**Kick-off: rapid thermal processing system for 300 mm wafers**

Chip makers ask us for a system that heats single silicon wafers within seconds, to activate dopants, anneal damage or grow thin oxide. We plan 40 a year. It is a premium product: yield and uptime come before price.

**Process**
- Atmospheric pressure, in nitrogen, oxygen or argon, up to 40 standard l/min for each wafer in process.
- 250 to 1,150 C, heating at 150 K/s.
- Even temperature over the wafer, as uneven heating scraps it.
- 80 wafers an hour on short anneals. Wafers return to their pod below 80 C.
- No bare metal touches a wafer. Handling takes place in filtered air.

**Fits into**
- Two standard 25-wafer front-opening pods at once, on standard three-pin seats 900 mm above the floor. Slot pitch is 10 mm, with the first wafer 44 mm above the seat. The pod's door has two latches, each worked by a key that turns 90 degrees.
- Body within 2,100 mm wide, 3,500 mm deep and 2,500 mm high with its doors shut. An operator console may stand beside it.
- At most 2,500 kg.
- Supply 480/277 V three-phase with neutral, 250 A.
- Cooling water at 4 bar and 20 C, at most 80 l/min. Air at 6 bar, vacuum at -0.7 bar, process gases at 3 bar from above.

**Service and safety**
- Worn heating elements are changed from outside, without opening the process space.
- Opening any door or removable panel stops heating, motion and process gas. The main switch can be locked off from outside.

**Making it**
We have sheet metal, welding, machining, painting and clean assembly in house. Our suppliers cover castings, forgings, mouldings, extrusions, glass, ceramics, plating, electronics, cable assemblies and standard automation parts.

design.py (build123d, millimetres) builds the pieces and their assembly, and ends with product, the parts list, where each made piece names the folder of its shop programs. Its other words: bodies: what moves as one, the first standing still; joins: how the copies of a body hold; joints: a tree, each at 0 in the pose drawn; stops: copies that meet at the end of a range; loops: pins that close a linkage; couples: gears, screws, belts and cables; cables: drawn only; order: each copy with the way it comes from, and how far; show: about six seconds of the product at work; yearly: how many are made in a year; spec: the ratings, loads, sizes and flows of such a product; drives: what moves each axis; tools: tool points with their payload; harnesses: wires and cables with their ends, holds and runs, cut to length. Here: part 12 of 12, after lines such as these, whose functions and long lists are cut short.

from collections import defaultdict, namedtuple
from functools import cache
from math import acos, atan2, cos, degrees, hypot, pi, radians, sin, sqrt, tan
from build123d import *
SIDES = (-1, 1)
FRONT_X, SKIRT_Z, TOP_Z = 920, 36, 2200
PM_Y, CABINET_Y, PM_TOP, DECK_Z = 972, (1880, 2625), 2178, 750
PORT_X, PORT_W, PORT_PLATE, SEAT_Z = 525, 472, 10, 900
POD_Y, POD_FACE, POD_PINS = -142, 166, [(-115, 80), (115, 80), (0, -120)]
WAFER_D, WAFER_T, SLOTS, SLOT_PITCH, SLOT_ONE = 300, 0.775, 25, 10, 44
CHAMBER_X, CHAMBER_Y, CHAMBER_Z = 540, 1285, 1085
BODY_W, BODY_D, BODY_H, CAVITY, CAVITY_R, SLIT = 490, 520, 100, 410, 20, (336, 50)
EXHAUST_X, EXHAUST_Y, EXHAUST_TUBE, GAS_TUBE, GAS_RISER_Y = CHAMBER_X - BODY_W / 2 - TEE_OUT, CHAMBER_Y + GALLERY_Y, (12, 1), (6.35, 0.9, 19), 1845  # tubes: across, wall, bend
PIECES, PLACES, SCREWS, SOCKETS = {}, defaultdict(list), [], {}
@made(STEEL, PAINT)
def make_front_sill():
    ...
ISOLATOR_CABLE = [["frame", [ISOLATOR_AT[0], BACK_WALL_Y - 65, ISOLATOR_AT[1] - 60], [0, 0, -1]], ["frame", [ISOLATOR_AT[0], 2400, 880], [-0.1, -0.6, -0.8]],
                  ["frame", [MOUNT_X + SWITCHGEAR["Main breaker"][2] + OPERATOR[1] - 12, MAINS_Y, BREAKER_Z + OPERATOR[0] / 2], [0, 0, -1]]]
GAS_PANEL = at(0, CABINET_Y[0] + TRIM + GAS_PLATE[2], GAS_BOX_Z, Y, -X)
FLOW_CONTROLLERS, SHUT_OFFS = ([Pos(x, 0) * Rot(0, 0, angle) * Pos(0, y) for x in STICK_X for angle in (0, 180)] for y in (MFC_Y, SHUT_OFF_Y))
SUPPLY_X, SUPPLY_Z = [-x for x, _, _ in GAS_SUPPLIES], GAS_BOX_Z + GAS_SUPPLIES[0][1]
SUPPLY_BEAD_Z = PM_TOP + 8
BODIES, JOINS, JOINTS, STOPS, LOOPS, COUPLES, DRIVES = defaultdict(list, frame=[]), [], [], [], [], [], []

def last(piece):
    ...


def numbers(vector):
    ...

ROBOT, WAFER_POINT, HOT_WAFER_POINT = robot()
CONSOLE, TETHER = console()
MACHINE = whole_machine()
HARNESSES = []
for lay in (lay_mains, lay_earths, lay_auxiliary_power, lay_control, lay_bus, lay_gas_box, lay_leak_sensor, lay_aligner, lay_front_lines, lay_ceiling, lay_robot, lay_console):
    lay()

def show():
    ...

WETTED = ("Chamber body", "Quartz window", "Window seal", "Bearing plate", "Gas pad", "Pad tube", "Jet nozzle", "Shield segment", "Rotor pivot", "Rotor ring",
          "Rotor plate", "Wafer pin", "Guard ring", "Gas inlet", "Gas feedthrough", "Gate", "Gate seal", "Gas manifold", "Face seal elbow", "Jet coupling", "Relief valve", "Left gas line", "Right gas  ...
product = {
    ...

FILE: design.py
    "pieces": PIECES,
    "bodies": BODIES,
    "joins": JOINS,
    "joints": JOINTS,
    "stops": STOPS,
    "loops": LOOPS,
    "couples": COUPLES,
    "drives": DRIVES,
    "tools": [{"on": "Wafer blade-1", "at": WAFER_POINT, "payload_kg": 0.13}, {"on": "Wafer blade-2", "at": HOT_WAFER_POINT, "payload_kg": 0.13},
              *[{"on": f"Stage plate-{k + 1}", "at": [side * PORT_X, POD_Y, SEAT_Z], "payload_kg": 9} for k, side in enumerate(SIDES)]],
    # Supplies
    #   480/277 V, 250 A: mains, main breaker (worked from the rear handle), line filter, distribution blocks; to both lamp contactors, the blower (4 A) and the control transformer
    #     the thyristor controllers share the load: one chamber ramps (139 A at most on a phase) while the other is held to 30 kW (43 A), 195 A with the auxiliaries
    #     the 50 mm2 feeds end in 40 A channel fuses, four on a phase at most, which bound their load; the main breaker clears a short
    #   230 V, 10 A: control transformer and branch breakers; to the 24 V supply, the filter unit, the servo drive and, through it, the arm drive and both port controllers
    #   48 V, 6.7 A: made in the arm drive, for shoulder, elbow and both wrists alone
    #   24 V, 20 A, five branches fused in the terminal row, and 2.5 A an outlet in the bus stations: computer, bus stations, safety relay, screen, aligner, gas panel, door fans, light bar, tower and sensors
    #   earth: 50 mm2 straight to the right distribution block, 25 mm2 on to the left one; from these, a wire each to the frames, the cabinet doors, the chambers and every unit on mains
    #   water 4 bar, air 6 bar and vacuum at the utility panel; nitrogen, oxygen and argon 3 bar from above
    # Loads
    #   lamp zones, 10 a chamber, 277 V 35 A each: a thyristor channel, 6 mm2; each bank's neutral 25 mm2; the chambers ramp in turn
    #   robot lift with brake and encoder, 230 V: servo drive; shoulder, elbow and both wrists with encoders, 48 V: arm drive; a screened cable from each
    #   door lifts with brakes: port controller, servo cable; docks, pod clamps, latch keys, door slides and cups: its valves, hose 3.2
    #   seat switches in series, load button and tag antenna: port controller, AWG28; indicator board with pod sensor: its RS-485, screened cable
    #   filter unit: terminal row, 3 x 1 mm2; light bar, tower and door fans: bus station outputs; five door and four panel sensors: its safe inputs, 4 x 0.25 mm2
    #   gate valves, pyrometers, speed, pressure and oxygen sensors, thermostats, water and air switches, the blower starter's contact and leak sensors: the side's bus station; gas valves: pilot valves, hose 4
    #   emergency stops, doors, panels, thermostats, water and air switches, blower starter, pressure and leak sensors: a loop of two channels, 0.34 mm2, to the safety relay that drops contactors, drives and process gas
    #   rotor gas unit: gas panel bus, and a hose from behind each filter; its pads' gas stays on after a stop
    #   a contactor whose mirror contact does not follow trips the main breaker; a leak also stops the chiller, which stands apart, by "water on"
    "cables": [{"d": 2, "finish": "black rubber", "through": TETHER}, {"d": 10, "finish": "black rubber", "through": ISOLATOR_CABLE}],
    "harnesses": HARNESSES,
    "order": MACHINE.steps,
    "show": show(),
    "spec": {
        "grams": 2100000,  # dry, with two full pods; an estimate
        "size": [None, None, TOP_Z], "wafer": WAFER_D, "range_c": [200, 1300], "rpm": 100, "volts": 480,
        "watts": 126000,  # one chamber ramps with 96 kW while the other holds its wafer hot
        "meets": ["N2", "O2", "Ar"],
        "wetted": [f"{piece}-{k + 1}" for piece in WETTED for k in range(len(PLACES[piece]))],
        "mates": [*[[f"Stage plate-{k + 1}", "load port", [side * PORT_X, POD_Y, SEAT_Z], [0, 0, 1]] for k, side in enumerate(SIDES)],
                  *[[f"Chamber body-{k + 1}", "slit 300", [side * CHAMBER_X, CHAMBER_Y - BODY_D / 2, CHAMBER_Z], [0, -1, 0]] for k, side in enumerate(SIDES)],
                  ["Port door-1", "port door"], ["Port door-2", "port door"], ["Gas manifold-1", "MFC down port base", numbers((GAS_PANEL * FLOW_CONTROLLERS[0]).position), [0, 1, 0]],
                  ["Wafer blade-1", "wafer pocket 300", WAFER_POINT, [0, 0, 1]],
                  ["Gas inlet-1", "face seal 1/4 male"], [last("Face seal end"), "face seal 1/4 female"], ["Exhaust outlet-1", "KF16 flange"], ["Fan filter unit-1", "FFU"]],
        "flows": [{"of": "nitrogen", "bar": 3, "in": [SUPPLY_X[0], GAS_RISER_Y, SUPPLY_BEAD_Z - 3], "out": [side * EXHAUST_X, EXHAUST_Y, PM_TOP + 10], "bore": 2.5} for side in SIDES],
    },
}
